**Tracked bomb disposal and mine search robot**

**Who needs it**
- Our clearance teams. They need to look at, search for, pick up and carry away small explosive objects while they stay at a distance.
- We build and repair it in our own workshop: 30 robots a year.

**What it must do**
- Drive on tracks at 3 km/h or more.
- Climb 30° slopes, and stairs of 180 mm rise at that pitch.
- Lift 3 kg at full reach on level ground. Reach: at least 1.1 m from the arm's lifting joint to the tips of its gripper.
- Grip objects up to 120 mm wide.
- Carry our potted detector coil (108 mm outside, 92 mm inside, 22 mm high, 12 V) level over flat ground, with its underside no more than 50 mm up.
- Show the work from a camera at least 750 mm above the ground.

**Limits**
- Mass: 60 kg, so that a team can lift it into a van.
- Width when driving, camera ahead: 720 mm, for doorways.
- Batteries: 25.9 V nominal, for our chargers; 3 hours at an average of 200 W.

**Safety and environment**
- One hit on a stop button cuts all drive power, and a loaded arm stays where it is.
- Driven by radio, or by cable with all transmitters off.
- Outdoors in rain, mud and sand; IP54 to IEC 60529.

**Service**
- Batteries changed in the field within 5 minutes, without workshop tools.

**Cost**
- Build cost of at most €25,000 a robot, bought parts included.

## Design

**What the stairs and the load ask**

Stairs of 180 mm rise at 30° have their edges 180 / sin 30° = 360 mm apart. I reckon with a robot of 69 kg. On the slope its weight pulls back with 69 × 9.81 × 0.5 = 338 N. With 3 kg in the gripper, the stretched arm is the other hard case: the load alone puts 29.4 N × 1.22 m = 36 N·m on the shoulder.

**Four flippers instead of long tracks**

The main wheels stand 440 mm apart, which spans little more than one stair gap. A fixed track that bridges several stairs would be as long on a landing, where the robot has to turn. Tracked flippers, 312 mm from hub to tip, stretch the base to about 1,060 mm and fold up afterwards.

Front flippers alone are lighter, but fail on the stairs. With the mass centre about 255 mm up and midway between the hubs, its line falls 255 × tan 30° = 147 mm back, only 73 mm ahead of the rear hubs. The nearest stair edge may then lie ahead of it. Rear flippers make that 385 mm, more than one stair gap, so an edge always lies behind the mass centre.

Four separate flipper drives would allow each to move alone. The two extra motors and clutches weigh 2 × (1.04 + 0.65) = 3.4 kg, so each pair shares one drive and one cross shaft.

**Two shafts through one hub**

The 25 mm cross shaft runs inside a hollow hub shaft with a 27 mm bore. The hub shaft carries both the main wheel and the flipper wheel, so the flipper belts run with the tracks at any angle.

The flipper motor gives 9.4 N·m × 38 × 0.42 = 150 N·m through a worm. Lifting the loaded front end takes an estimated 140, which is a thin margin and has to be worked out for the lightened robot. A friction clutch slips at 200 N·m and spares the gears when a flipper lands hard. If one flipper takes all of that, the shaft's 19 mm square sees roughly 150 MPa in shear, so the shaft is 7075.

**Track drives at opposite corners**

Each track motor is 200 mm long. Two end to end need 400 mm, and the hull is 334 mm wide inside. One therefore drives a rear hub and the other a front hub, each by a toothed belt on pulleys of 22 and 32 teeth. That gives 14 × 32 / 22 = 20 N·m a side; the slope asks 338 / 2 × 0.091 = 15.4. Two 6007 bearings carry each hub.

**An arm that holds without power**

A push rod at the shoulder is cheap, but over 145° of swing its lever falls to cos 72.5° = 30% at both ends. Strain-wave gears waste less power, but the cost aim rules them out. Worm drives put the motors inside the neck and the arm's tubes, resist being driven back, and let the shoulder share its gear set with both flipper drives.

| Joint | Rated, N·m | Estimated need, N·m |
|---|---|---|
| Shoulder | 7 × 38 × 0.42 = 112 | 81 |
| Elbow | 3.4 × 41 × 0.42 = 59 | 43 |
| Wrist pitch | 1.8 × 31 × 0.42 = 23 | 17 |

A 55 × 120 × 15 crossed roller bearing carries the yaw axis on a bridge of two tubes, so the thin deck takes none of the arm's moment. Yaw has 10 × 4.5 × 0.9 = 40 N·m. Roll has 2.5 × 48 / 22 × 0.92 = 5 N·m; 3 kg held 100 mm off centre ask 2.9.

**Jaws that stay parallel**

A lead screw pulls a bronze nut with about 1,200 N, which swings two pairs of cranks. Each jaw presses with 600 × 19.9 / 84.8 = 141 N when nearly shut, and harder when open. The M10 thread holds the grip without power.

**Keeping metal away from the coil**

A detector held in the gripper would leave no hand free, so it rides beside the upper arm on a phenolic pole that slides out 150 mm. The drum and its arm are sintered PA12, and a nylon bolt forms the fold. In the search position, the nearest steel screw is about 100 mm from the coil.

**Seeing past the arm**

A camera on the hand moves with the work and loses the surroundings. I keep one there, and put the main camera on a 40 mm square mast, on a head that pans and tilts.

**Sheet, bar and plate for thirty a year**

At this volume and cost, moulds and casting patterns for our own pieces don't pay. Hull and box are 5052 sheet, cut by laser, bent and TIG welded. Welding moves the hub seats, so the hub pads carry stock and are bored in the finished hull.

Gear housings are milled from 6061, with the seats for the wheel's bearing and for the cap cut in one set-up. Hub shafts and worm wheel hubs are turned from 7075, worms from 42CrMo4 with hardened threads. Rollers are turned acetal on sealed bearings. Motors, tracks, belts, bearings, worm wheel rims and the clutches' slip hubs are bought.

**Power, stop and cables**

Two 25.9 V, 13 Ah packs hold 2 × 25.9 × 13 = 673 Wh. Each has its own fuse and ideal diode, so a full pack can't charge a flat one. The diodes also block braking current, so a chopper burns it: 31.5² / 1.5 = 660 W.

The stop button opens the line that feeds the contactor and the spring brakes. A bridge in the tether's plug switches off the modem and the video sender.

The arm's 22-core harness passes shoulder, elbow and wrist pitch in loops and plugs into each link, so a link comes off without rewiring. A slip ring feeds the gripper.

**Assembly and service**

The flipper drives go into the open hull first, then hubs, track drives and cross shafts, yaw bridge, equipment box, electronics, tracks, flippers, arm and head. The cross shaft lines up each flipper gearbox before that is screwed down.

Ten captive screws that a coin opens hold the deck lid. Each pack has a buckled strap and lifts through its own well in the tray. A new timing belt is a workshop job: the electronics tray comes out and the cross shaft is drawn back.

**Check against the brief**

- 30 a year: the processes suit it, as no piece that we make needs a mould; whether our workshop has the hours has to be worked out.
- Speed: met, 11 rad/s × 0.091 m = 1.0 m/s, or 3.6 km/h for the 3 asked.
- 30° slope: met on torque, 15.4 of 20 N·m a side, with 40 at peak for the load and the tracks' drag; grip to be tested.
- Stairs: to be tested.
- 3 kg at full reach: met on joint torque, if the estimated needs hold. With the flippers raised, the mass centre is only an estimated 51 mm behind the front hubs, so the front flippers must be down. The controller has to limit the arm's reach until the encoder on their shaft shows that, and hold them there while the arm is out, which isn't in the model yet; how far it may reach before has to be worked out for the lightened robot. If 9 kg come off midway between the hubs, only (72 × 51 − 9 × 220) / 63 = 27 mm of the 51 remain.
- Reach: met, 426 + 385 + 448 = 1,259 mm against 1,100, with the jaws fully open, their shortest.
- Grip width: met, about 133 mm at the tips for objects of 120.
- Coil: met, the drum's underside is 39 mm up, with 50 allowed; false signals from nearby metal to be tested.
- Camera: met, 852 mm, above the 750.
- Mass: missed. The parts add up to about 69 kg. The pieces that we make, hull plates, milled housings and wheels first, must lose at least 9 kg between them; how thin each may get has to be worked out, and it will cost milling time.
- Width: met, 651 of 720 mm over the flippers' screw heads.
- Batteries: met when new, 673 Wh against 600; cold or aged packs to be tested, and made larger if they fall under 600 / 673 = 89%.
- Stop: to be tested. The camera's pan has no brake. On the worm's friction alone, a robot raised on its flippers could sink on someone's hand, so both flipper motors have spring brakes of 0.1 N·m on the stop line. Even without friction, 200 / (38 × 74) = 0.07 N·m holds all that the clutch passes. The arm's brakes hold it loaded: 0.2 × 111 × 38 = 844 N·m at the shoulder for 81, 271 at the elbow for 43, 205 at the wrist for 17. Each flipper brake makes its motor 12 mm longer, which leaves 18 mm between the two tails; the second drive needs 10 of them to go in.
- Radio or cable: to be tested.
- IP54: to be tested.
- Battery change: to be timed.
- Cost: not costed; parts and hours have to be priced against the €25,000 before release. Shared worm sets, plain sheet work and bought rims serve it.

Two more weak spots remain. Screw heads leave only 35 mm under the belly, and only the controller keeps the camera off the microphone: over its post it holds the tilt under 60° up. The post must be shortened or moved, and the stair test must show whether the belly clears.

The model that follows doesn't have the lighter parts or the changed post yet, and the arm's reach with raised flippers isn't worked out. I won't release it for building until all of these, and the other sums left open above, are done.

design.py (build123d, millimetres) builds the pieces and their assembly, and ends with product, the parts list, where each made piece names the folder of its shop programs. Its other words: bodies: what moves as one, the first standing still; joins: how the copies of a body hold; joints: a tree, each at 0 in the pose drawn; stops: copies that meet at the end of a range; loops: pins that close a linkage; couples: gears, screws, belts and cables; rolls: how it runs on the floor; cables: drawn only; order: each copy with the way it comes from, and how far; show: about six seconds of the product at work; along: threaded on before the wire is fixed; yearly: how many are made in a year; spec: the ratings, loads, sizes and flows of such a product; drives: what moves each axis; tools: tool points with their payload; tolerances: datums, sizes and fits that matter, by piece. Part 1 of 6:

FILE: design.py
"""Tracked mine search and bomb disposal robot: two tracks, four flippers, a five-axis arm with gripper, a camera mast."""

from collections import defaultdict, namedtuple
from itertools import permutations
from math import acos, asin, atan, atan2, copysign, cos, degrees, hypot, pi, radians, sin, sqrt, tan
from types import SimpleNamespace as Sizes

from build123d import *


UP, DOWN, RIGHT, LEFT, BACK, FORE = (0, 0, 1), (0, 0, -1), (1, 0, 0), (-1, 0, 0), (0, 1, 0), (0, -1, 0)


def ring(count, circle, start=0.0):
    """Evenly spaced points on a pitch circle."""
    return polar(circle / 2, [start + k * 360 / count for k in range(count)])


def polar(radius, angles):
    return [(radius * cos(radians(a)), radius * sin(radians(a))) for a in angles]


def grid(xs, ys):
    return [(x, y) for x in xs for y in ys]


def corners(x, y):
    return grid((-x, x), (-y, y))


# ---------------------------------------------------------------- Standard parts
PITCH = {3: 0.5, 4: 0.7, 5: 0.8, 6: 1.0, 8: 1.25, 10: 1.5}  # ISO 261 coarse
CLEAR = {3: 3.4, 4: 4.5, 5: 5.5, 6: 6.6, 8: 9.0}  # ISO 273 medium
CAP, BUTTON, SUNK = "ISO4762", "ISO7380", "ISO10642"
HEAD = {CAP: {3: (5.5, 3), 4: (7, 4), 5: (8.5, 5), 6: (10, 6), 8: (13, 8)},
        BUTTON: {3: (5.7, 1.65), 4: (7.6, 2.2), 5: (9.5, 2.75), 6: (10.5, 3.3), 8: (14, 4.4)},
        SUNK: {3: (6.72, 1.86), 4: (8.96, 2.48), 6: (13.44, 3.72)}}
KEY_DEPTH = {2: 1.0, 3: 1.4, 4: 1.8, 5: 2.3, 6: 1.7, 8: 3.3}  # DIN 6885, in the hub; the 6 mm key is of the low form
KEY_PLAY = 0.15  # over the back of a gearmotor's key
Bearing = namedtuple("Bearing", "code bore outside width")
HUB_BEARING, TIP_BEARING = Bearing("6007", 35, 62, 14), Bearing("6001", 12, 28, 8)
ROLL_BEARING, THRUST_BEARING = Bearing("6806", 30, 42, 7), Bearing("726 A", 6, 19, 6)
PAN_BEARING, TILT_BEARING = Bearing("6802", 15, 24, 5), Bearing("6803", 17, 26, 5)
ROLLER_BEARING, CROSS_BEARING = Bearing("6901", 12, 24, 6), Bearing("6805", 25, 37, 7)
PANEL_THREAD, SOCKET_THREAD, ANTENNA_THREAD, FINE_PITCH = 22, 16, 8, 1.0
GROMMET = Sizes(hole=14, bore=7, rim=17, lip=1.5)
VENT = Sizes(hole=5, head=(8, 1.5), shank=3)  # pressed in; its membrane lets a sealed room breathe
SEAL_RING = Sizes(free=1, fitted=0.8, outside={25: 31, 22: 26, 16: 20, 12: 15, 8: 11})  # flat rubber under each panel part, by its thread
TIGHT = 0.02  # by which the seats of pressed rings, keys and pins are small: N7, P9
SNUG = 0.01  # by which a shaft is large under a bearing: k6
SLIDING = 0.01  # by which it is small where it goes into its bearing by hand: g5
PIN_POSITION = 0.04  # the zone in which the holes of the forks' drive pins lie
KNURL = 0.06  # by which a pin's knurl is large; it is drawn as a plain band
SET_SCREW = 8  # length of the M4 set screws
DOWEL = Sizes(d=3, length=10, proud=5)  # ISO 2338, as stop and index pins
CLINCH = {3: (4.2, 6.3, 1.5), 4: (5.4, 7.9, 2), 5: (6.4, 8.7, 2), 6: (8.75, 11.05, 4)}  # shank, body and height of self-clinching nuts
CLINCH_STUD, WIDE_WASHER = (5, 16), (6.4, 18, 1.6)
SHEET, COVER_SHEET = 2, 1.5  # deck, box sides, hull ends, lids and the walls of the tubes; covers of tracks and flippers
EDGE = 0.5  # lead-in chamfers

# ---------------------------------------------------------------- Hull and equipment box
HUB_X, HUB_Z = 220, 102
HULL = Sizes(inner=167, outer=170, top=284, belly=40, belly_sheet=3, bend=3,
             end=[(272, 284), (272, 202), (350, 144), (350, 110), (275, 40)])
KEEL = Sizes(length=530, height=36, sheet=3, y=23, hole=18, pitch=30, holes=11)
FLOOR = Sizes(sheet=3, opening=(534, 326), play=1)
BOX = Sizes(front=-335, rear=345, half=220, top=388, nose=30, slope_x=300, slope_z=313, bend=3)
RIM = Sizes(foam=3, gap=2, spacer=12, sheet=6, width=12, ear=9.5)  # the screws draw the rim down on spacers, which squeezes the foam by a third
HATCH = Sizes(opening=(-104, 183, 198), frame=5, groove=(2, 6.2, 2), cord=3, screw=12, rows=(3, 4), lid=19.5, lap=27, play=0.5)  # widths are taken from the opening
LID_SCREW = Sizes(d=4, lead=2.8, head=(7.6, 1.8), length=8, socket=(7, 12), depth=10.5)  # captive and fast-leading: a coin opens it in two turns
BOX_SCREWS = grid((-315, -110, 110, 325), (-207, 207))
PANEL = {"Start button": -57, "Key switch": 0, "Stop button": 48, "Charge socket": 100}  # across the rear slope
PANEL_DEPTH = {"Start button": 32, "Key switch": 32, "Stop button": 36, "Capped socket": 16, "Front camera": 34}
FRONT_CAMERA_Z = 325
TETHER_AT, GLAND_HOLE, GLAND_PITCH = (247, 160), 12, 1.5
BLOCK = Sizes(at=(43, 8), size=(42, 56, 57), wall=3, ceiling=22, screws=corners(16.5, 23.5), sensor=(22, 26, 14), ears=grid((0,), (-17, 17)), vent=(3, 13))
RECEIVER = Sizes(d=36, height=14, lead=14, hole=5)  # lies flush in the deck block's top, under the open sky
BATTERY = Sizes(size=(74, 100, 165), x=26, y=108, pad=2, play=0.8, well=4, handle=(20, 84, 2),  # 7 x 3 cells of size 21700
                fittings={"power": ((-23, 32), (18, 10, 8)), "charge": ((23, 32), (12, 7, 6)), "power fuse": ((-23, -30), (12, 30, 6)), "charge fuse": ((23, -30), (8, 14, 6))})
BATTERY_GUIDE = Sizes(height=150, sheet=1.5, bend=2, lip=12, window=58, windows=(-42, 21), stud=63)
STRAP = Sizes(width=25, thickness=1.2, end=10, buckle=(30, 31, 10))
TRAY = Sizes(x=(-101, 180), half=195, mounts=grid((-88, 168), (-185, 185)), mount=(15, 10), standoff=8, washer=1)
BOARD = Sizes(size=(80, 108), thickness=1.6, holes=corners(35.5, 45.5), hole=3.2, corner=2)
CARDS_AT, MAIN_BOARD_AT = [(-59, -111), (-59, 111), (26, 0), (-59, 0), (111, -111), (111, 111)], (111, 0)
FUSE_BOARD = Sizes(at=(166, -42), size=(26, 240), holes=[(-7, -114), (7, -38), (-7, 38), (7, 114)],  # each outlet's place and its fuse's amperes
                   outlets={"card 5": (-102, 5), "precharge": (-80, 3), "card 3": (-58, 5), "card 1": (-25, 25), "card 6": (25, 25), "card 4": (58, 7.5), "card 2": (80, 10), "chopper": (102, 20)})
POWER_SIZES = {"Ideal diode": (44, 24, 14), "Main fuse": (44, 24, 20), "Small fuse": (44, 24, 20), "Contactor": (44, 32, 48), "Minus block": (44, 24, 16)}
POWER_PARTS = {"left diode": ("Ideal diode", (-45, -181), 180), "right diode": ("Ideal diode", (26, 181), 0), "main fuse": ("Main fuse", (120, -181), 180),  # piece, place and angle
               "small fuse": ("Small fuse", (120, 181), 180), "contactor": ("Contactor", (26, -179), 180), "minus": ("Minus block", (166, 128), 270)}
CHOPPER = Sizes(at=(135, 90), size=(90, 40, 26), ear=54)  # on the belly, which takes its heat
ARM_PLUG, EAR, STUD = Sizes(at=(-45, 181), size=(44, 22, 24)), 28, 12
CARD_PLUGS = {"supply": (0, -5), "A": (-17, 39), "B": (17, 39), "bus in": (-18, -48), "bus out": (18, -48), "encoder A": (-34, -12), "encoder B": (34, -12)}
MAIN_PLUGS = {"supply": (-20, 46), "key": (-3, 46), "stop": (13, 46), "contactor": (0, -48), "bus": (-32, -35),
              "attitude": (-33, -21), "detector": (-33, -7), "front camera": (-33, 5), "arm": (-33, 17), "tether": (-33, 31),
              "microphone": (33, -30), "receiver": (33, -17), "mast": (33, 4), "start": (33, 30)}

# ---------------------------------------------------------------- Running gear; levels are measured outward from the robot's middle plane
TRACK = Sizes(pitch=52, base=6, tread=8, lug=7.5, tooth=(18, 9, 7, 12), cutter=25, pocket=14, stand_off=4)
WHEEL = Sizes(teeth=11, radius=88, rim=3.5)
TIP = Sizes(radius=71.5, inner=259, outer=297, web=5, rim=60, boss=23, seats=(266, 288), cover=1, screws=ring(3, 37))
GUIDE = Sizes(width=14, depth=8)  # the groove that the belts' teeth run in
MAIN = Sizes(inner=178, outer=248, lugs=28, ribs=4, rib=7, cleat=5, wheel=(180, 246), web=(235, 240), pilot=60, screws=ring(5, 72), windows=ring(5, 116, 36), window=46)
FLIPPER = Sizes(angle=34, length=311.6, inner=258, outer=298, lugs=22, wheel=(259, 298), web=293, pilot=42, screws=ring(6, 50), windows=12, window=(46, 76, 17))
HUB = Sizes(start=160, flange=181, flange_d=100, barrel=70, end=225, outer_bearing=202, seal=217, seal_bore=42, screws=ring(6, 90, 30),
            shaft=(122, 300), bore=27, shaft_seal=(32, 4), wheel_flange=(227, 84), waist=36, outer_flange=(283, 57), nut=(52, 8), nut_pitch=1.5, key=(6, 4, 20), key_seat=2.5, key_at=147)
HUB_PAD = Sizes(d=110, shoulder=172, face=176, stock=1.5)  # welded into the hull's side; its face and bore have stock for the weldment's scatter
CROSS = Sizes(d=25, bore=10, end=321.5, key=(8, 7, 32), key_at=66, key_slide=36, key_angle=45, seat=4, square=19, square_play=0.08, tip=24, lead_in=1.5, collar=29, play=0.2)
BEAM = Sizes(inner=302, outer=322, hub=45, tip=36, wall=2.5, boss=21, pad=314, slot=(298, 318), draw=308, draw_seat=343, rib=12, cross_rib=(160, 5), brace=3, brace_angle=20,
             screws=polar(39, (140, 220)) + grid((20,), (-38.5, 38.5)) + grid((160,), (-34.5, 34.5)) + grid((262,), (-31.5, 31.5)), bogie_screws=grid((145, 175, 205), (0,)))
PINCH = Sizes(x=-18.5, lug=(-27, 16), slit=2, rib=7, seat=-11, access=14, screw=30, plug=5)  # the beam's clamp on its square
BOGIE = Sizes(sheet=6, rollers=(142, 208), radius=28, ear=13)
ROLLER = Sizes(width=34, middle=18, seats=(4, 22), bore=20, sleeve=(12.1, 15), cap=3, boss=16)  # levels are measured from the face that the axle stands on
AXLE = Sizes(flange=(22, 3.5), spigot=(12, 3), stud=(10, 19), run_out=2.5, end=31, socket=(6, 5), hollow=20)
IDLER = Sizes(z=206.6, radius=33, width=68, hollow=50, slide=(-6, 22), plate=(52, -18, 31, 6), waist=18, screw_x=42)  # at this height the track's cords are 28 x 52 long
TRACK_ROLLER = Sizes(xs=(-55, 55), radius=37, hollow=29, post=22, weld_chamfer=2, rail=(100, 72, 90, 6), window=(60, 24))
TRACK_COVER = Sizes(level=251, half=150, bottom=12, top=166, dip=131, screws=[(-80, 136), (0, 100), (80, 136)], standoff=10)
TIMING = Sizes(pitch=8, teeth=60, hub=32, motor=22, centres=131.38, lean=20, inner=135, width=20, back=2.2, offset=0.69)  # HTD 8M-480
MOUNT = Sizes(face=122, plate=8, size=(72, 100), gap=76, screws=corners(24, 44), slot=6, notch=32)

# ---------------------------------------------------------------- Gearmotors: body, flange or tapped face, pilot, keyed shaft
TRACK_MOTOR = Sizes(d=62, length=200, flange=(70, 70, 6), pilot=(50, 3), shaft=(14, 36), key=(5, 14, 20), screws=corners(29, 29), screw=5)
FLIPPER_MOTOR = Sizes(d=42, length=157, flange=(62, 42, 5), pilot=(32, 5), shaft=(10, 24), key=(3, 6, 13), screws=corners(24, 14), screw=4)
YAW_MOTOR = Sizes(d=42, length=125, flange=None, pilot=(25, 2), shaft=(12, 40), key=(4, 17, 16), screws=ring(4, 35, 45), screw=4)
SHOULDER_MOTOR = Sizes(d=36, length=152, flange=None, pilot=(14, 2), shaft=(10, 28), key=(3, 10, 13), screws=ring(4, 22, 45), screw=3)
ELBOW_MOTOR = Sizes(d=32, length=138, flange=(38, 38, 4), pilot=(28, 5), shaft=(6, 19), key=(2, 6, 7.5), screws=corners(15, 15), screw=3)
WRIST_MOTOR = Sizes(d=28, length=110, flange=(36, 36, 4), pilot=(22, 5), shaft=(5, 17), key=(2, 6, 6), screws=corners(13.5, 13.5), screw=3)
ROLL_MOTOR = Sizes(d=22, length=85, flange=None, pilot=(8, 1), shaft=(6, 14), key=(2, 6, 7), screws=ring(3, 17), screw=3)
GRIP_MOTOR = Sizes(d=22, length=75, flange=None, pilot=(8, 1), shaft=(6, 18), key=(2, 10, 6), screws=ring(4, 17), screw=3)
PAN_MOTOR = Sizes(d=22, length=65, flange=(32, 32, 4), pilot=(24, 10), shaft=(6, 20), key=(2, 8, 7.5), screws=corners(12.5, 12.5), screw=3)
TILT_MOTOR = Sizes(box=(-20, 32, 32, 22), d=22, length=31, shaft=(8, 17), flat=3.5, screws=grid((-14, 26), (-12, 12)), screw=3)

# ---------------------------------------------------------------- Worm drives. The wheel turns about Z; the worm lies along X at y = centres, its motor at -X
GEARBOX = Sizes(half=21, floor=11, shoulder=11.5, seat=18.5, cap=3.5, spigot=14, trunnion=22, backlash=0.08)
# The wheels' rims are throated, of aluminium bronze, which bears 660 MPa on the flanks and 128 in shear at the roots (ISO 14521).
# At their rated torques the flanks take 570 (flippers), 490 (shoulder), 480 (elbow) and 500 (wrist), and the roots 74 at most.
WHEEL_RIM = Sizes(half=9.5, over_journal=4, collar=5, crown=1.3)
LARGE = Sizes(module=2, teeth=38, centres=50, face=16, thread=36, radius=54, pocket=42, far=28, mouth=54, motor=FLIPPER_MOTOR, cap_angles=(30, 150, 210, 270, 330),
              wheel_bearing=Bearing("6808", 40, 52, 7), worm_bearing=Bearing("7002 A", 15, 32, 9), hub_screw=5, hub_pin=16, hub_circle=29, pilot=18, bore=12, key=(8, 7, 18), key_seat=4, shrink=0.08)
MEDIUM = Sizes(module=1.5, teeth=41, centres=40, face=14, thread=28, radius=46, pocket=34, far=24, mouth=76, motor=ELBOW_MOTOR, cap_angles=(25, 155, 235, 305),
               wheel_bearing=ROLL_BEARING, worm_bearing=Bearing("7001 A", 12, 28, 8), hub_screw=4, hub_pin=12, hub_circle=21, pilot=12, bore=8, key=(5, 5, 18), key_seat=3, shrink=0.07,
               neck=52, end=48, tube=60, tube_screws=grid((-64,), (-21, 21)))
SMALL = Sizes(module=1.25, teeth=31, centres=27, face=12, thread=20, radius=33, pocket=22.5, far=17, mouth=60, motor=WRIST_MOTOR, cap_angles=(12, 168, 235, 305),
              wheel_bearing=Bearing("6804", 20, 32, 7), worm_bearing=Bearing("7900 A", 10, 22, 6), hub_screw=3, hub_pin=12, hub_circle=14, pilot=8, bore=0, key=MEDIUM.key, key_seat=MEDIUM.key_seat, shrink=0.05,
              neck=38, end=27, tube=50, tube_screws=grid((-46,), (-17, 17)))
FLIPPER_BOX = Sizes(top=81, back=70, foot_screws=corners(44, 13), foot_hole=8, shim=1, collar=38, bore=26.5, relief=(39, 270, 105, 18), relief_depth=6)
CLUTCH = Sizes(hexagon=34, start=27.5, floor=35.5, rim=47, outside=90, inside=70, screws=ring(6, 79), disc=3,
               d=68, flange=36.5, lining=3, bush=44, springs=64, nut=(58, 74), end=83, set_screw=78.5)
SHAFT_ENCODER = Sizes(ring=(42, 8), head=(22, 14, 10), ear=16, at=29, screw_angle=145)

# ---------------------------------------------------------------- Arm
YAW_X, SHOULDER_Z = -212, 492
BRIDGE = Sizes(tube=(20, 50), x=42, half=192, bolt=181, access=11, plate=8, plate_screws=corners(42, 62), recess=1)
SLEW = Sizes(bore=55, split=86, outside=120, width=15, inner_screws=ring(8, 65, 22.5), outer_screws=ring(8, 105, 22.5), counterbore=5.4)
YAW_GEAR = Sizes(module=1.5, teeth=90, pinion=20, levels=(360, 370), hub=90, top=391, bore=52, counterbore=7, lead_way=(8, 20))
YAW_STOP = Sizes(screw=2, spacer=(5.3, 9, 8), groove=(10, 7), swing=103)  # one of the bearing's screws stands up into a groove of the gear
PINION_BRIDGE = Sizes(foot=(14, 22, 35), screw_y=28.5, boss=15, gap=1)
NECK = Sizes(foot=100, bottom=389, flange=10, d=60, bore=37, wall=4, foot_screws=polar(39, (55, 90, 125, 235, 270, 305)), screws=corners(20, 14), counterbore=8, cable=(22, 0), cable_hole=9, gland=(-39, 0))
TURRET = Sizes(top=43, rear=98, pocket=(-3, 80, 58, 22), pocket_depth=36, cover=(84, 30), cover_screws=grid((-39, 33), (80,)), grommet=(4, 80))
LINK = Sizes(width=44, corner=3, play=0.15)
UPPER = Sizes(angle=53.5, length=424, root=62, plug=50, fork=6, heel=(38, 35), screw=6, screws=grid((70, 104), (-20.5, 20.5)), socket=138, grommet=180, vent=(166, -19), buffer=(62, 50, 8), pad=(300, 42, 22))
FOREARM = Sizes(angle=55, length=379, offset=42, root=90, plug=46, fork=5, eye=30, screw=5, screws=grid((100, 126), (-15, 15)), socket=154, grommet=181, vent=(300, 10), strap=(190, 12))
HOOK = Sizes(sheet=4, outline=[(342, 66), (324, 66), (324, 19), (280, 8), (244, -24), (294, -24), (342, 12)])
POLE = Sizes(d=26, level=-50, side=-6, span=(115, 392), sleeve=(185.1, 280.9, 34), clamps=(175, 291), clamp=20, ear=42, screw=-34, pivot=416, lead=3.5, pins=ring(2, 18))
INNER_POLE = Sizes(d=21.8, bore=16, length=220, travel=150, groove=(5.2, 1.3), screw_at=380, collar=(36, 20), knob=(16, 6), screw=12)
SEARCH = Sizes(d=126, thick=36, level=-72, reach=184, angle=-56.5, arm=(29, 13), arm_thick=20, wall=3, sector=(-92, 14), rib=(4, 2), hub=14, coil=(108, 92, 22), lead=(20, 26), spring=(7.2, 14, 0.8))
FOLD = Sizes(x=110, ears=(-25, 32), gap=(-8.5, 15.5), washer=(6.2, 18, 2), fitted=1.6, tail=(16, 2), bolt=65)  # the drum folds square to its arm
HAND = Sizes(angle=4.5, roll=-8, rear=61, front=156, plate=4, cover=14, section=[(-33, 28), (22, 28), (50, 17)], fork=5, fork_half=20, fork_end=100,
             fork_screws=grid((67, 91), (-13, 13)), cover_screws=[(-26, -21), (-26, 21), (27, -18), (27, 18)], camera_screws=grid((102,), (-12, 12)), camera_tilt=7.5, riser=68, bung=7, entry=8,
             bay=18, plug=(16, 14, 7), lid_screws=[(-27, 0), (26, -18), (26, 18)])
ROLL = Sizes(module=1, teeth=48, pinion=22, levels=(161, 169), flange=42, face=177, bore=23, bearings=(115, 147.5), tail=110, flange_screws=ring(4, 31.5, 45), slip_ring=(12.5, 74, 88), felt=(42, 50, 1.5))  # ISO 9409-1 circle
GRIP = Sizes(base=(175, 185), base_half=34, crank_at=(215, 36), link_at=(258, 15), link=85, open=46, arm=22, pin=6, eye=6.5, jaw_half=20, crank=5, plate=3, play=0.2,
             finger=131, pad=(20, 2), toe=0.8, overtravel=1.5, keyway=7.3, inner_link=10, nut=(14, 20), screw=10, nose=(231.5, 266, 22), base_screws=grid((180,), (-28, 28)), nose_screws=grid((241,), (-16, 16)))

# ---------------------------------------------------------------- Mast and head
MAST = Sizes(at=(276, -197), tube=40, foot=(46, 4), spigot=25, junction=(617, 689), top=800, bore=20, screws=corners(12, 12), socket_z=641)
MAST_ROOT = Sizes(doubler=6, x=(-24, 20), y=44, rib=3, depth=36, knee=-150, end=(130, 10))  # under the deck
POST = Sizes(x=-49, d=19, wall=1.5, sleeve=37, waist=(-31.5, 23, 10.2), bottom=376, socket=30, hole=24, microphone=(32, 62), boot_bore=18, boot=[(36, 4), (25, 30), (21.5, 36), (24, 41)])
PAN = Sizes(bottom=770, collar=806, bearings=(780, 798), lip=19, tail=777, flange=36, top=812, pilot=12, screws=ring(4, 27, 45), tube_screws=grid((-13, 13), (790,)), stop=15.5)
DRIVE_BOX = Sizes(x=(-84, 81), half=30, height=72, floor=4, pocket=(-81, 77, -22, 27.5), corner=14, tilt=(-12, 40), socket=(10, 28), radios=(-43, 43), radio_y=15, radio_ear=21)
ANTENNAS = {"Video antenna": ((-62, 12), 5, 86), "Radio antenna": ((-2, 12), 2, 189)}
CAMERA = Sizes(size=(130, 64, 48), wall=4, corner=12, level=38, lens=26, window=(38, 2, 33), socket=(-12, 26), hub_screws=ring(4, 27, 45), hub=36, pilot=14, module=(-48, 36), module_screws=(-25, 15))
ELBOW_PLUG, RADIO = Sizes(length=44, at=36, outlet=36), (34, 20, 46)
LINK_SOCKET = Sizes(thread=25, hole=25.7, flange=(38, 35, 2.2), back=(18, 9), barrel=8, shell=22.2, front=21.6, nut=(30, 3.2))  # MIL-DTL-38999 series III jam nut receptacle, shell 13
LINK_PLUG = Sizes(start=9, coupling=(29, 35), shell=20, length=52, at=43, outlet=28)  # its plug with a low angled backshell
TILT_STOP = Sizes(camera=polar(22, [20]), head=polar(22, (-80, 75)))  # the pins meet 2 degrees past each end of the range
LID_INSET = 4.5

# ---------------------------------------------------------------- Worked out from the sizes above
FLOOR_TOP = HULL.top + FLOOR.sheet
BELLY_TOP = HULL.belly + HULL.belly_sheet
MAIN_MID, FLIPPER_MID = (MAIN.inner + MAIN.outer) / 2, (FLIPPER.inner + FLIPPER.outer) / 2
MOTOR_AT = (HUB_X - TIMING.lean, HUB_Z + sqrt(TIMING.centres ** 2 - TIMING.lean ** 2))
TIMING_ANGLE = degrees(acos(-TIMING.lean / TIMING.centres))
BELT_SLANT = asin((WHEEL.radius - TIP.radius) / FLIPPER.length)
BOGIE_AXLES = [(u, (BOGIE.radius - WHEEL.radius + u * sin(BELT_SLANT)) / cos(BELT_SLANT)) for u in BOGIE.rollers]
TRACK_ROLLERS_AT = [(x, HUB_Z - WHEEL.radius + TRACK_ROLLER.radius) for x in TRACK_ROLLER.xs]
IDLER_SCREWS = grid((-IDLER.screw_x, IDLER.screw_x), (IDLER.z,))
BRIDGE_TOP = FLOOR_TOP + BRIDGE.tube[1]
SLEW_Z = BRIDGE_TOP + BRIDGE.plate - BRIDGE.recess
YAW_CENTRES = YAW_GEAR.module * (YAW_GEAR.teeth + YAW_GEAR.pinion) / 2
ROLL_CENTRES = ROLL.module * (ROLL.teeth + ROLL.pinion) / 2
NECK_HEIGHT = SHOULDER_Z - LARGE.radius - NECK.bottom
SLOPE_MID = ((BOX.slope_x + BOX.rear) / 2, (BOX.top + BOX.slope_z) / 2)
SLOPE_OUT = Vector(BOX.top - BOX.slope_z, 0, BOX.rear - BOX.slope_x).normalized()
GRIP_SHUT = degrees(asin((GRIP.eye + GRIP.pad[1] - GRIP.link_at[1]) / GRIP.link))
GRIP_SWING = (GRIP.open - GRIP_SHUT) / 2
GRIP_STROKE = 2 * GRIP.arm * sin(radians(GRIP_SWING))
CRANK_PIN = polar(GRIP.arm, [-90 - GRIP_SHUT - GRIP_SWING])[0]
JAW_HEEL = (GRIP.crank_at[0] - GRIP.link_at[0], GRIP.crank_at[1] - GRIP.link_at[1])
FRAME_HALF = GRIP.jaw_half + GRIP.crank + GRIP.play
JAW_TOE = degrees(atan(GRIP.toe / (GRIP.finger - GRIP.pad[0])))
TRAY_TOP = FLOOR_TOP + TRAY.mount[1] + SHEET
BOARD_Z = TRAY_TOP - SHEET + TRAY.standoff
DRIVE_LID_SCREWS = grid((DRIVE_BOX.x[0] + LID_INSET, DRIVE_BOX.x[1] - LID_INSET), (LID_INSET - DRIVE_BOX.half, DRIVE_BOX.half - LID_INSET))
CAMERA_LID_SCREWS = corners(CAMERA.size[0] / 2 - LID_INSET, CAMERA.size[1] / 2 - LID_INSET)


# ================================================================ Features
def level(points, z):
    return [(x, y, z) for x, y in points]


def tangent_path(circles):
    """Lines and arcs that run counterclockwise round circles (x, y, r); a negative r is passed on its other side, r = 0 is a corner."""
    runs = []
    for (x0, y0, r0), (x1, y1, r1) in zip(circles, circles[1:] + circles[:1]):
        way = atan2(y1 - y0, x1 - x0) + asin((r0 - r1) / hypot(x1 - x0, y1 - y0))
        out = Vector(sin(way), -cos(way))
        runs.append((Vector(x0, y0) + out * r0, Vector(x1, y1) + out * r1))
    edges = []
    for (start, end), (following, _) in zip(runs, runs[1:] + runs[:1]):
        edges.append(Edge.make_line(start, end))
        if (following - end).length > 1e-6:
            edges.append(Edge.make_tangent_arc(end, end - start, following))
    return edges


def round_circles(*circles):
    return Face(Wire(tangent_path(list(circles))))


def outline(points, radius=0.0):
    """A polygon with rounded corners; a point (x, y, r) has a radius of its own."""
    if sum(a[0] * b[1] - a[1] * b[0] for a, b in zip(points, points[1:] + points[:1])) < 0:
        points = points[::-1]
    circles = []
    for before, here, after in zip(points[-1:] + points[:-1], points, points[1:] + points[:1]):
        r, corner = here[2] if len(here) > 2 else radius, Vector(*here[:2])
        a, b = (Vector(*before[:2]) - corner).normalized(), (Vector(*after[:2]) - corner).normalized()
        centre = corner + (a + b).normalized() * (r / sin(acos(a.dot(b)) / 2))
        circles.append((centre.X, centre.Y, r if b.cross(a).Z > 0 else -r))
    return round_circles(*circles)


def panel(x0, x1, y0, y1, radius=0.0):
    return outline([(x0, y0), (x1, y0), (x1, y1), (x0, y1)], radius)


def centred(width, height, radius=0.0, at=(0, 0)):
    return panel(at[0] - width / 2, at[0] + width / 2, at[1] - height / 2, at[1] + height / 2, radius)


def disc(d, at=(0, 0)):
    return Face(Wire.make_circle(d / 2, Plane((*at, 0))))


def slot(start, end, width):
    return round_circles((*start, width / 2), (*end, width / 2))


def arc_slot(radius, middle, swing, width):
    ends = [middle - swing, middle, middle + swing]
    outer, inner = polar(radius + width / 2, ends), polar(radius - width / 2, ends[::-1])
    sides = [Edge.make_three_point_arc(*side) for side in (outer, inner)]
    return Face(Wire(sides + [Edge.make_tangent_arc(side @ 1, side % 1, other @ 0) for side, other in (sides, sides[::-1])]))


def pad(sketch, start, end, plane=Plane.XY, mode=Mode.ADD):
    """Extrudes a sketch from one level of a plane to another."""
    extrude(plane.offset(start) * sketch, amount=end - start, dir=plane.z_dir, mode=mode)


def pocket(sketch, start, end, plane=Plane.XY):
    pad(sketch, start, end, plane, Mode.SUBTRACT)


def half_section(points):
    return Face(Wire.make_polygon([(r, 0, z) for r, z in points]))


def turned(points, edge=EDGE):
    """Revolves a half section (radius, z) about Z, with its square outside corners chamfered."""
    if sum(a[0] * b[1] - a[1] * b[0] for a, b in zip(points, points[1:] + points[:1])) < 0:
        points = points[::-1]
    profile = []
    for before, here, after in zip(points[-1:] + points[:-1], points, points[1:] + points[:1]):
        a, b = Vector(*before) - Vector(*here), Vector(*after) - Vector(*here)
        if edge and here[0] > 0 and b.cross(a).Z > 0 and abs(a.dot(b)) < 1e-9 and min(a.length, b.length) > 2.2 * edge:
            profile += [(here[0] + edge * way.X, here[1] + edge * way.Y) for way in (a.normalized(), b.normalized())]
        else:
            profile.append(here)
    revolve(half_section(profile), Axis.Z)


def stepped(start, outside, bores=(), edge=EDGE):
    """A turned body: each (diameter, z) of its outside and of its bore runs on from start to that z."""
    def wall(steps):
        levels = [start] + [z for _, z in steps]
        return [(d / 2, z) for (d, end), begin in zip(steps, levels) for z in (begin, end)]
    turned(wall(outside) + wall(bores or [(0, outside[-1][1])])[::-1], edge)


def holes(points, into, d, depth, kind="drill", through=True, sink=0.0, pitch=0.0, pointed=False):
    """Holes of one size: drilled, tapped (drawn at the thread's major diameter), a "fit" that is reamed or bored, or a "flat" recess."""
    r, mouth = d / 2, max(sink - d, 0) / 2
    section = [(0, 0), (r + mouth, 0), (r, -mouth), (r, -depth)] if mouth else [(0, 0), (r, 0), (r, -depth)]
    if through or kind in ("fit", "flat") and not pointed:
        section += [(0, -depth)]
    elif kind == "tap":
        core, bottom = (d - pitch) / 2, -depth - 2 * pitch
        section += [(core, -depth), (core, bottom), (0, bottom - 0.6 * core)]
    else:
        section += [(0, -depth - 0.6 * r)]
    cutter = Solid.revolve(half_section(section), 360, Axis.Z)
    add([Plane(p, z_dir=-Vector(into)) * cutter for p in points], mode=Mode.SUBTRACT)


def tapped(points, into, size, depth, through=False, pitch=None):
    holes(points, into, size, depth, "tap", through, pitch=pitch or PITCH[size])


def clearance(points, into, size, depth, sunk=False):
    holes(points, into, CLEAR[size], depth, sink=HEAD[SUNK][size][0] if sunk else 0)


def seat(point, into, d, depth, through=False, lead_in=True):
    holes([point], into, d, depth, "fit", through, d + 2 * EDGE if lead_in else 0)


def recess(points, into, d, depth, through=False):
    holes(points, into, d, depth, "flat", through)


def keyway(bore, key, start, end, angle=0.0):
    pocket(Rot(Z=angle) * panel(0, bore / 2 + KEY_DEPTH[key], -key / 2, key / 2), start, end)


def cut_keyseat(shaft, depth, key, middle, side=1, angle=0.0):
    width, _, length = key
    pocket(slot((0, middle - (length - width) / 2), (0, middle + (length - width) / 2), width - TIGHT), side * (shaft / 2 - depth), side * shaft, Plane.YZ.rotated((0, 0, angle)))


def dowel_holes(points, into, wall=0.0):
    """Blind, or through a wall of that thickness."""
    holes(points, into, DOWEL.d - TIGHT, wall or DOWEL.length - DOWEL.proud + 1, "fit", through=bool(wall), pointed=not wall)


def inner_side(path, thickness):
    """The corners of a sheet's other face, which lies to the left of the path."""
    ways = [(Vector(*b[:2]) - Vector(*a[:2])).normalized() for a, b in zip(path, path[1:])]
    lefts = [Vector(-w.Y, w.X) for w in ways]
    shifts = [(a + b) * (thickness / (1 + a.dot(b))) for a, b in zip(lefts[:1] + lefts, lefts + lefts[-1:])]
    return [(p[0] + s.X, p[1] + s.Y) for p, s in zip(path, shifts)]


def turns(path):
    """The angle by which a path turns left at each corner."""
    ways = [degrees(atan2(b[1] - a[1], b[0] - a[0])) for a, b in zip(path, path[1:])]
    return [0] + [(b - a + 180) % 360 - 180 for a, b in zip(ways, ways[1:])] + [0]


def bent_faces(path, thickness):
    """Both faces of a bent sheet as corners with radii; the path's corners are (x, z, inner bend radius)."""
    near = [(*p[:2], p[2] + thickness * (turn > 0) if turn else 0) for p, turn in zip(path, turns(path))]
    far = [(*q, p[2] + thickness * (turn < 0) if turn else 0) for p, q, turn in zip(path, inner_side(path, thickness), turns(path))]
    return near, far


def bent_section(path, thickness):
    near, far = bent_faces(path, thickness)
    return outline(near + far[::-1])


def gear_outline(module, teeth):
    """Involute teeth of 20 degrees, one of them centred on +X."""
    pitch_r, pressure = module * teeth / 2, radians(20)
    base, tip, root = pitch_r * cos(pressure), pitch_r + module, pitch_r - 1.25 * module
    involute = lambda a: tan(a) - a
    half = lambda r: (pi / 2 - GEARBOX.backlash) / teeth + involute(pressure) - involute(acos(min(base / r, 1)))
    foot = max(base, root + 0.4 * module)
    edges = []
    for k in range(teeth):
        at = lambda r, a: Vector(r * cos(a + 2 * pi * k / teeth), r * sin(a + 2 * pi * k / teeth))
        gap, toe, middle = 2 * pi / teeth, half(foot) + 0.2 * module / root, (foot + tip) / 2
        edges += [Edge.make_line(at(root, -toe), at(foot, -half(foot))),
                  Edge.make_three_point_arc(at(foot, -half(foot)), at(middle, -half(middle)), at(tip, -half(tip))),
                  Edge.make_three_point_arc(at(tip, -half(tip)), at(tip, 0), at(tip, half(tip))),
                  Edge.make_three_point_arc(at(tip, half(tip)), at(middle, half(middle)), at(foot, half(foot))),
                  Edge.make_line(at(foot, half(foot)), at(root, toe)),
                  Edge.make_line(at(root, toe), at(root, gap - toe))]
    return Wire(edges)


def spur_teeth(module, teeth, start, end):
    """Cuts the tooth gaps into a blank."""
    pocket(Face(Wire.make_circle(module * (teeth / 2 + 3)), [gear_outline(module, teeth)]), start, end)


def worm_mesh(drive):
    """Lead angle, pitch diameters and axial pitch of a one-start worm on its wheel."""
    angle = 0.0
    for _ in range(8):
        wheel = drive.module * drive.teeth / cos(angle)
        angle = asin(drive.module / (2 * drive.centres - wheel))
    return Sizes(angle=degrees(angle), wheel=wheel, worm=2 * drive.centres - wheel, pitch=pi * drive.module / cos(angle), flank=tan(radians(20)) / cos(angle))


def stations(circles, count, first):
    """Evenly spaced places along a belt, X pointing outward, from the middle of the first-named edge on."""
    edges = tangent_path(circles)
    edges = edges[first:] + edges[:first]
    total, places = sum(e.length for e in edges), []
    for k in range(count):
        run, i = (edges[0].length / 2 + k * total / count) % total, 0
        while run > edges[i].length:
            run, i = run - edges[i].length, i + 1
        point, way = edges[i].position_at(run / edges[i].length), edges[i].tangent_at(run / edges[i].length)
        places.append(Location(point, (0, 0, degrees(atan2(way.Y, way.X)) - 90)))
    return places


def band(circles, inner, outer):
    grown = lambda by: Wire(tangent_path([(x, y, r + by) for x, y, r in circles]))
    return Face(grown(outer), [grown(inner)])


def trapezium(base, top, start, end):
    return outline([(start, -base / 2), (end, -top / 2), (end, top / 2), (start, base / 2)])


def hexagon(across, radius=0.0):
    return outline(ring(6, across / cos(radians(30))), radius)


HULL_END = [(*p, HULL.bend) for p in HULL.end[::-1]]
DECK_PATH = [(BOX.rear, HULL.top), (BOX.rear, BOX.slope_z, BOX.bend), (BOX.slope_x, BOX.top, BOX.bend), (BOX.front, BOX.top, BOX.nose - SHEET), (BOX.front, HULL.top)]
LID_X = (HATCH.opening[0] - HATCH.lid, HATCH.opening[1] + HATCH.lid)
REAR_DECK_PATH, FRONT_DECK_PATH = DECK_PATH[:3] + [(LID_X[1] + HATCH.play, BOX.top)], [(LID_X[0] - HATCH.play, BOX.top)] + DECK_PATH[3:]
GUIDE_X, GUIDE_Y = (side / 2 + BATTERY.play + BATTERY_GUIDE.sheet for side in BATTERY.size[:2])
GUIDE_PATH = [(-GUIDE_Y, BATTERY_GUIDE.lip), (-GUIDE_Y, 0, BATTERY_GUIDE.bend), (GUIDE_Y, 0, BATTERY_GUIDE.bend), (GUIDE_Y, BATTERY_GUIDE.lip)]
STRAP_STUD_Z, BATTERY_TOP = BATTERY_GUIDE.height / 2 + BATTERY_GUIDE.stud, BATTERY.pad + BATTERY.size[2]  # over the belly
WELLS_AT, WELL = grid((BATTERY.x,), (-BATTERY.y, BATTERY.y)), [side + 2 * BATTERY.well for side in BATTERY.size[:2]]
CORD = TRACK.base / 2  # the belts' cords lie in the middle of their base
FLIPPER_LOOP = [(0, 0, WHEEL.radius + CORD), (FLIPPER.length, 0, TIP.radius + CORD)]
MAIN_LOOP = [(-HUB_X, HUB_Z, WHEEL.radius + CORD), (HUB_X, HUB_Z, WHEEL.radius + CORD), (0, IDLER.z, -IDLER.radius - CORD - TRACK.tread)]
TIMING_LOOP = [(0, 0, TIMING.hub * TIMING.pitch / 2 / pi), (TIMING.centres, 0, TIMING.motor * TIMING.pitch / 2 / pi)]
MAIN_STATIONS = stations(MAIN_LOOP, MAIN.lugs, 0)


def hub_clocking(end):
    """Angles of flipper, flipper wheel, hub shaft and main wheel at which both wheels' pockets take their belts' teeth."""
    flipper, step = 90 - end * (90 - FLIPPER.angle), 360 / WHEEL.teeth
    tooth = max((s.position for s in MAIN_STATIONS), key=lambda p: p.X * end)
    wanted = degrees(atan2(tooth.Y - HUB_Z, tooth.X - end * HUB_X))
    shafts = [flipper + 180 + k * 360 / len(FLIPPER.screws) for k in range(len(FLIPPER.screws))]
    ways = [(shaft, shaft + k * 360 / len(MAIN.screws)) for shaft in shafts for k in range(len(MAIN.screws))]
    shaft, main = min(ways, key=lambda w: abs((w[1] - wanted + step / 2) % step - step / 2))
    return Sizes(flipper=flipper, wheel=flipper + 180, shaft=shaft, main=main)


# ================================================================ Hull and equipment box
def make_hull_side():
    """Drawn as the robot stands, with the driven hub at +X; both sides are the same piece."""
    thick, half = HULL.outer - HULL.inner, bent_faces(HULL_END, SHEET)[0]
    mount = Pos(*MOTOR_AT) * Rot(Z=TIMING_ANGLE)
    with BuildPart() as side:
        pad(outline(half + [(-x, z, r) for x, z, r in half[::-1]]), 0, thick)
        holes(level(grid((-HUB_X, HUB_X), (HUB_Z,)), thick), DOWN, HUB_PAD.d + 0.2, thick)
        holes(level(TRACK_COVER.screws, thick), DOWN, CLINCH_STUD[0], thick)
        holes(level(IDLER_SCREWS, thick), DOWN, CLINCH[6][0], thick)
        for u, v in MOUNT.screws:  # the motor slides here to tension its belt
            pocket(mount * slot((u - MOUNT.slot / 2, v), (u + MOUNT.slot / 2, v), CLEAR[6]), 0, thick)
    return side.part


def make_hub_pad():  # faced, bored and tapped in the welded hull, so that the two hubs of an axle stand in line and at their distance
    p = HUB_PAD
    with BuildPart() as hub_pad:
        stepped(HULL.inner, [(p.d, p.shoulder), (HUB.flange_d, p.face)], [(HUB.barrel - 2 * p.stock, p.face)], edge=0)
        seat((0, 0, p.face), DOWN, HUB.barrel, p.face - HULL.inner, through=True)
        tapped(level(HUB.screws, p.face), DOWN, 5, p.face - HULL.inner, through=True)
    return hub_pad.part


def make_hull_end():
    with BuildPart() as end:
        pad(bent_section(HULL_END, SHEET), -HULL.inner, HULL.inner, Plane.XZ)
    return end.part


FOOT_SCREWS = [(end * HUB_X + x, y) for end in (-1, 1) for x, y in FLIPPER_BOX.foot_screws]
CHOPPER_STUDS = grid(CHOPPER.at[:1], (CHOPPER.at[1] - CHOPPER.ear, CHOPPER.at[1] + CHOPPER.ear))


def make_belly():
    half = inner_side(HULL_END, SHEET)[0][0]
    with BuildPart() as belly:
        pad(centred(2 * half, 2 * HULL.inner), 0, HULL.belly_sheet)
        holes(level(FOOT_SCREWS, 0), UP, FLIPPER_BOX.foot_hole, HULL.belly_sheet)
        holes(level(CHOPPER_STUDS, 0), UP, CLINCH_STUD[0], HULL.belly_sheet)
    return belly.part


def make_keel():  # carries the flipper drives' torque
    with BuildPart() as keel:
        pad(outline([(-KEEL.length / 2, 0, 0), (KEEL.length / 2, 0, 0), (KEEL.length / 2, KEEL.height), (-KEEL.length / 2, KEEL.height)], 15), 0, KEEL.sheet)
        holes([((k - KEEL.holes // 2) * KEEL.pitch, KEEL.height / 2 - 2, 0) for k in range(KEEL.holes)], UP, KEEL.hole, KEEL.sheet)
    return keel.part


def make_foot_shim():  # picked from 0.5 to 1.5 thick, so that the gearbox lines up with the cross shaft in the welded hull
    with BuildPart() as shim:
        pad(centred(2 * LARGE.radius, 2 * GEARBOX.half, 2), 0, FLIPPER_BOX.shim)
        clearance(level(FLIPPER_BOX.foot_screws, 0), UP, 6, FLIPPER_BOX.shim)
    return shim.part


def make_roller_rail():  # spreads the roller posts' moment along the hull's side and the belly's seam
    foot, crown, top, thick = TRACK_ROLLER.rail
    bottom = TRACK_ROLLERS_AT[0][1] - TRACK_ROLLER.post / 2 - thick
    with BuildPart() as rail:
        pad(outline([(-foot, bottom), (foot, bottom), (crown, top), (-crown, top)], 5), 0, thick)
        holes(level(TRACK_ROLLERS_AT, 0), UP, TRACK_ROLLER.post + 0.2, thick)
        pocket(centred(*TRACK_ROLLER.window, 8, (0, (bottom + top) / 2)), 0, thick)
    return rail.part


BRIDGE_BOLTS = [(YAW_X + x, y) for x, y in corners(BRIDGE.x, BRIDGE.bolt)]


def box_plan(inset, radius=2.0):
    return panel(BOX.front + SHEET + inset, BOX.rear - SHEET - inset, SHEET + inset - BOX.half, BOX.half - SHEET - inset, radius)


def make_floor():
    with BuildPart() as floor:
        pad(box_plan(FLOOR.play), 0, FLOOR.sheet)
        pocket(centred(*FLOOR.opening, 6), 0, FLOOR.sheet)
        clearance(level(BOX_SCREWS + BRIDGE_BOLTS, 0), UP, 6, FLOOR.sheet)
        clearance(level(TRAY.mounts, 0), UP, 4, FLOOR.sheet)
    return floor.part


def rim_frame(inset, thickness):
    pad(box_plan(inset), 0, thickness)
    pocket(box_plan(RIM.width, 6), 0, thickness)
    for at in BOX_SCREWS:
        pad(disc(2 * RIM.ear, at), 0, thickness)


def make_box_rim():
    with BuildPart() as rim:
        rim_frame(0, RIM.sheet)
        tapped(level(BOX_SCREWS, RIM.sheet), DOWN, 6, RIM.sheet, through=True)
    return rim.part


def make_box_gasket():
    with BuildPart() as gasket:
        rim_frame(FLOOR.play, RIM.foam)
        holes(level(BOX_SCREWS, RIM.foam), DOWN, RIM.spacer + 0.4, RIM.foam)
    return gasket.part


def shifted(points, by):
    return [(x + by[0], y + by[1]) for x, y in points]


def slope_point(name):
    return (SLOPE_MID[0], PANEL[name], SLOPE_MID[1])


POST_AT = (MAST.at[0] + POST.x, MAST.at[1])


def make_front_deck():
    with BuildPart() as deck:
        pad(bent_section(FRONT_DECK_PATH, SHEET), SHEET - BOX.half, BOX.half - SHEET, Plane.XZ)
        holes([(YAW_X, 0, BOX.top)], DOWN, YAW_GEAR.hub + 3, SHEET)
        holes([(BOX.front, 0, FRONT_CAMERA_Z)], RIGHT, PANEL_THREAD + 0.4, SHEET)
    return deck.part


def make_rear_deck():
    with BuildPart() as deck:
        pad(bent_section(REAR_DECK_PATH, SHEET), SHEET - BOX.half, BOX.half - SHEET, Plane.XZ)
        for at, d in ((MAST.at, MAST.bore), (POST_AT, POST.hole), (TETHER_AT, SOCKET_THREAD + 0.4)):
            holes([(*at, BOX.top)], DOWN, d, SHEET)
        clearance(level(shifted(MAST.screws, MAST.at), BOX.top), DOWN, 5, SHEET)
        for name in PANEL:
            holes([slope_point(name)], -SLOPE_OUT, (SOCKET_THREAD if name == "Charge socket" else PANEL_THREAD) + 0.4, SHEET)
    return deck.part


def round_hatch(by):
    front, rear, half = HATCH.opening
    return panel(front - by, rear + by, -half - by, half + by, 6 + by)


def hatch_screws():
    """Along the lid's four edges, outside the seal."""
    (front, rear, half), (along, across) = HATCH.opening, HATCH.rows
    xs = [front + 10 + k * (rear - front - 20) / (along - 1) for k in range(along)]
    ys = [half * (2 * k / (across - 1) - 1) for k in range(1, across - 1)]
    return grid(xs, (-half - HATCH.screw, half + HATCH.screw)) + grid((front - HATCH.screw, rear + HATCH.screw), ys)


def make_hatch_frame():  # boards, fuses and batteries come out through it
    (front, rear, _), (inner, outer, depth), top = HATCH.opening, HATCH.groove, HATCH.frame
    with BuildPart() as rim:
        pad(panel(front - HATCH.lap, rear + HATCH.lap, SHEET - BOX.half, BOX.half - SHEET, 2), 0, top)
        pocket(round_hatch(0), 0, top)
        pocket(round_hatch(outer) - round_hatch(inner), top - depth, top)
        holes(level(hatch_screws(), top), DOWN, LID_SCREW.socket[0], top, "fit")
    return rim.part


def make_deck_lid():  # lies flush with the deck
    half = BOX.half - SHEET - HATCH.play
    with BuildPart() as lid:
        pad(panel(*LID_X, -half, half, 1), 0, SHEET)
        holes([(*BLOCK.at, SHEET)], DOWN, GROMMET.hole, SHEET)
        clearance(level(shifted(BLOCK.screws, BLOCK.at), SHEET), DOWN, 3, SHEET)
        holes(level(hatch_screws(), SHEET), DOWN, CLEAR[LID_SCREW.d], SHEET, sink=LID_SCREW.head[0])
    return lid.part


def make_box_side():
    with BuildPart() as side:
        pad(outline(bent_faces(DECK_PATH, SHEET)[0]), 0, SHEET)
    return side.part


def make_mast_doubler():
    with BuildPart() as doubler:
        pad(panel(*MAST_ROOT.x, SHEET - BOX.half - MAST.at[1], MAST_ROOT.y, 3), 0, MAST_ROOT.doubler)
        holes([(0, 0, 0)], UP, MAST.bore, MAST_ROOT.doubler)
        holes(level(MAST.screws, 0), UP, MAST_ROOT.doubler, MAST_ROOT.doubler)
    return doubler.part


def make_mast_rib():  # with the deck's rear fold it takes the mast's moment
    r, wall = MAST_ROOT, SHEET - BOX.half
    with BuildPart() as rib:
        pad(outline([(wall, 0, 0), (r.end[0], 0, 0), (r.end[0], -r.end[1]), (r.knee, -r.depth), (wall, -r.depth, 0)], 6), 0, r.rib)
    return rib.part


BLOCK_VENT = (BLOCK.vent[0], -BLOCK.size[1] / 2, BLOCK.vent[1])


def make_deck_block():
    """The attitude sensor goes in from below, the satellite receiver from above."""
    length, width, height = BLOCK.size
    shelf = height - RECEIVER.height
    with BuildPart() as block:
        pad(centred(length, width, 3), 0, height)
        pocket(centred(length - 2 * BLOCK.wall, width - 2 * BLOCK.wall, 13), 0, BLOCK.ceiling)
        recess([(0, 0, BLOCK.ceiling)], UP, 20, shelf - BLOCK.ceiling - BLOCK.wall)
        recess([(0, 0, height)], DOWN, RECEIVER.d + 0.2, RECEIVER.height)
        holes([(RECEIVER.lead, 0, shelf)], DOWN, RECEIVER.hole, shelf - BLOCK.ceiling)
        tapped(level(BLOCK.screws, 0), UP, 3, 8)
        tapped(level(BLOCK.ears, BLOCK.ceiling), UP, 3, 7)
        holes([BLOCK_VENT], BACK, VENT.hole, BLOCK.wall + 0.5, "fit")
    return block.part


def make_battery_guide():  # an upright channel at each end of a pack
    g = BATTERY_GUIDE
    with BuildPart() as guide:
        pad(bent_section(GUIDE_PATH, g.sheet), -g.height / 2, g.height / 2, Plane.XZ)
        holes([(0, y, 0) for y in g.windows], UP, g.window, g.sheet)
        holes([(0, g.stud, 0)], UP, CLINCH_STUD[0], g.sheet)
    return guide.part


def make_battery_pad():  # the strap draws the pack down on it
    return cushion(BATTERY.size[0] - 14, BATTERY.size[1] - 14, BATTERY.pad)


BOARD_POSTS = [p for at in CARDS_AT + [MAIN_BOARD_AT] for p in shifted(BOARD.holes, at)] + shifted(FUSE_BOARD.holes, FUSE_BOARD.at)
TRAY_NUTS = [p for _, at, angle in POWER_PARTS.values() for p in shifted(ring(2, 2 * EAR, angle), at)] + shifted(ring(2, 2 * EAR), ARM_PLUG.at)

def make_tray():
    with BuildPart() as tray:
        pad(panel(*TRAY.x, -TRAY.half, TRAY.half, 8), 0, SHEET)
        for at in CARDS_AT + [MAIN_BOARD_AT]:
            pocket(centred(BOARD.size[0] - 24, BOARD.size[1] - 32, 8, at), 0, SHEET)
        for at in WELLS_AT:  # each pack lifts straight out through its own
            pocket(centred(*WELL, 6, at), 0, SHEET)
        holes(level(BOARD_POSTS, 0), UP, CLINCH[3][0], SHEET)
        holes(level(TRAY_NUTS, 0), UP, CLINCH[4][0], SHEET)
        clearance(level(TRAY.mounts, 0), UP, 4, SHEET)
    return tray.part


def bare_board(sizes=BOARD):
    with BuildPart() as board:
        pad(centred(*sizes.size, BOARD.corner), 0, BOARD.thickness)
        holes(level(sizes.holes, 0), UP, BOARD.hole, BOARD.thickness)
    return board.part


def make_fuse_board():  # shares the drives' rail and its return among eight fused outlets
    return bare_board(FUSE_BOARD)


def make_motor_card():  # two fused H-bridges with current shunts, two brake outputs and a controller
    return bare_board()


def make_main_board():  # controller, 12 V and 5 V supplies, branch fuses, precharge, contactor output, video switches
    return bare_board()


# ================================================================ Hubs, wheels and rollers; Z points outward from the robot's middle plane
INNER_SEAT = HUB.start + HUB_BEARING.width
SPACER_LENGTH = HUB.outer_bearing - INNER_SEAT
CROSS_SEAT = HUB.shaft[1] - CROSS_BEARING.width
SHAFT_SEAL_AT = CROSS_SEAT - HUB.shaft_seal[1] - 1


def journal(bearing):
    return bearing.bore + SNUG


def make_hub_housing():
    with BuildPart() as housing:
        stepped(HUB.start, [(HUB.barrel - 0.06, HUB_PAD.face), (HUB.flange_d, HUB.flange), (HUB.barrel, HUB.end)],
                [(HUB_BEARING.outside - TIGHT, INNER_SEAT), (HUB_BEARING.outside - 6, HUB.outer_bearing), (HUB_BEARING.outside - TIGHT, HUB.end)])
        clearance(level(HUB.screws, HUB_PAD.face), UP, 5, HUB.flange - HUB_PAD.face)
    return housing.part


def make_hub_shaft():
    start, end = HUB.shaft
    with BuildPart() as shaft:
        stepped(start, [(journal(HUB_BEARING), HUB.outer_bearing + HUB_BEARING.width), (HUB.seal_bore, HUB.wheel_flange[0]), (HUB.wheel_flange[1], MAIN.web[0]),
                        (MAIN.pilot - 0.05, MAIN.web[1]), (HUB.waist, HUB.outer_flange[0]), (HUB.outer_flange[1], FLIPPER.web), (FLIPPER.pilot - 0.05, end)],
                [(HUB.bore, SHAFT_SEAL_AT), (HUB.shaft_seal[0], CROSS_SEAT), (CROSS_BEARING.outside - TIGHT, end)], edge=0.4)
        tapped(level(MAIN.screws, HUB.wheel_flange[0]), UP, 6, MAIN.web[0] - HUB.wheel_flange[0], through=True)
        tapped(level(FLIPPER.screws, FLIPPER.web), DOWN, 4, FLIPPER.web - HUB.outer_flange[0], through=True)
        cut_keyseat(HUB_BEARING.bore, HUB.key_seat, HUB.key, HUB.key_at)
    return shaft.part


def make_hub_spacer():  # between the bearings, and in place of the pulley on an idle hub
    with BuildPart() as spacer:
        stepped(0, [(HUB.seal_bore, SPACER_LENGTH)], [(HUB_BEARING.bore + 0.1, SPACER_LENGTH)])
    return spacer.part


def tooth_pockets(middle):
    """Windows in a wheel's rim that take the belt's teeth and let the sand fall through."""
    with Locations((0, 0, middle)), PolarLocations(WHEEL.radius + TRACK.stand_off, WHEEL.teeth):
        Cylinder(TRACK.cutter / 2, TRACK.pocket, mode=Mode.SUBTRACT)


def make_main_wheel():
    inside = 2 * (WHEEL.radius - WHEEL.rim)
    with BuildPart() as wheel:
        stepped(MAIN.wheel[0], [(2 * WHEEL.radius, MAIN.wheel[1])], [(inside, MAIN.web[0]), (MAIN.pilot, MAIN.web[1]), (inside, MAIN.wheel[1])])
        clearance(level(MAIN.screws, MAIN.web[1]), DOWN, 6, MAIN.web[1] - MAIN.web[0])
        recess(level(MAIN.windows, MAIN.web[1]), DOWN, MAIN.window, MAIN.web[1] - MAIN.web[0], through=True)
        tooth_pockets(MAIN_MID)
    return wheel.part


def make_flipper_wheel():
    (inner, outer), (near, far, wide) = FLIPPER.wheel, FLIPPER.window
    window = round_circles((near + 3.5, 0, 3.5), (far - 4, 4 - wide / 2 - 2, 4), (far - 4, wide / 2 + 2 - 4, 4))
    with BuildPart() as wheel:
        stepped(inner, [(2 * WHEEL.radius, outer)], [(2 * (WHEEL.radius - WHEEL.rim), FLIPPER.web), (FLIPPER.pilot, outer)])
        clearance(level(FLIPPER.screws, outer), DOWN, 4, outer - FLIPPER.web)
        for k in range(FLIPPER.windows):
            pocket(Rot(Z=k * 360 / FLIPPER.windows) * window, FLIPPER.web, outer)
        tooth_pockets(FLIPPER_MID)
    return wheel.part


def grooved_rim(radius, start, end):
    middle = (start + end) / 2
    return [(2 * radius, middle - GUIDE.width / 2), (2 * (radius - GUIDE.depth), middle + GUIDE.width / 2), (2 * radius, end)]


def make_tip_wheel():
    """The axle's shoulder and its screw hold both bearings against the step between their seats."""
    face, bore = TIP.inner + TIP.cover, TIP_BEARING.outside - 4 * TIGHT
    with BuildPart() as wheel:
        stepped(TIP.inner, grooved_rim(TIP.radius, TIP.inner, TIP.outer),
                [(2 * TIP.rim + 6, face), (bore, TIP.seats[0] + TIP_BEARING.width), (TIP_BEARING.outside - 5, TIP.seats[1]), (bore, TIP.outer)])
        pocket(disc(2 * TIP.rim) - disc(2 * TIP.boss), face, TIP.outer - TIP.web)
        tapped(level(TIP.screws, face), UP, 3, 10)
    return wheel.part


def make_tip_cover():
    with BuildPart() as cover:
        pad(disc(2 * TIP.rim + 5), 0, TIP.cover)
        clearance(level(TIP.screws, 0), UP, 3, TIP.cover)
    return cover.part


def make_tip_axle():
    start = TIP.seats[0] - 0.1
    with BuildPart() as axle:
        stepped(start, [(TIP_BEARING.bore, TIP.seats[1] + TIP_BEARING.width), (16, TIP.outer + 1.5), (24, BEAM.inner), (11.9, BEAM.pad - 2), (10, BEAM.outer - 0.5)], edge=0.3)
        tapped([(0, 0, start)], UP, 8, 14)
        tapped([(6, 0, BEAM.draw)], LEFT, 4, 12, through=True)
    return axle.part


def roller_ends(width):
    return ROLLER.middle - width / 2, ROLLER.middle + width / 2


def roller(rim, width, hollow=None):
    """Runs on two sealed bearings; its mouth reaches over the axle's flange, and a cap shuts its outer end."""
    (start, end), seat_d = roller_ends(width), ROLLER_BEARING.outside - 4 * TIGHT
    with BuildPart() as wheel:
        stepped(start, rim, [(seat_d, ROLLER.seats[0] + ROLLER_BEARING.width), (ROLLER.bore, ROLLER.seats[1]), (seat_d, end)])
        if hollow:
            pocket(disc(2 * hollow[0]) - disc(2 * ROLLER.boss), start, start + hollow[1])
    return wheel.part


def make_road_roller():
    return roller(grooved_rim(BOGIE.radius, *roller_ends(ROLLER.width)), ROLLER.width)


def make_track_roller():
    return roller(grooved_rim(TRACK_ROLLER.radius, *roller_ends(ROLLER.width)), ROLLER.width, (TRACK_ROLLER.radius - GUIDE.depth - 2.5, TRACK_ROLLER.hollow))


def make_idler():
    return roller([(2 * IDLER.radius, roller_ends(IDLER.width)[1])], IDLER.width, (IDLER.radius - 4, IDLER.hollow))


AXLE_CLIP = ROLLER.seats[1] + ROLLER_BEARING.width


def make_roller_axle():  # its stud draws the flange down with 12 kN, which keeps it shut to 43 N m; a bump of 3 g gives 19
    a, bore, (groove, clip, _) = AXLE, ROLLER_BEARING.bore, CIRCLIPS[ROLLER_BEARING.bore]
    with BuildPart() as axle:
        stepped(-a.stud[1], [(a.stud[0], -a.spigot[1]), (a.spigot[0] - 0.03, 0), a.flange, (land(ROLLER_BEARING), ROLLER.seats[0]), (bore, AXLE_CLIP), (groove, AXLE_CLIP + clip + 0.1), (bore, a.end)], edge=0.3)
        holes([(0, 0, a.end)], DOWN, a.socket[0] + 0.2, a.hollow, through=False)
        pocket(hexagon(a.socket[0]), a.end - a.socket[1], a.end)
    return axle.part


def make_roller_sleeve():  # keeps the inner rings apart
    return make_ring(*ROLLER.sleeve, ROLLER.seats[1] - ROLLER.seats[0] - ROLLER_BEARING.width, 0.3)
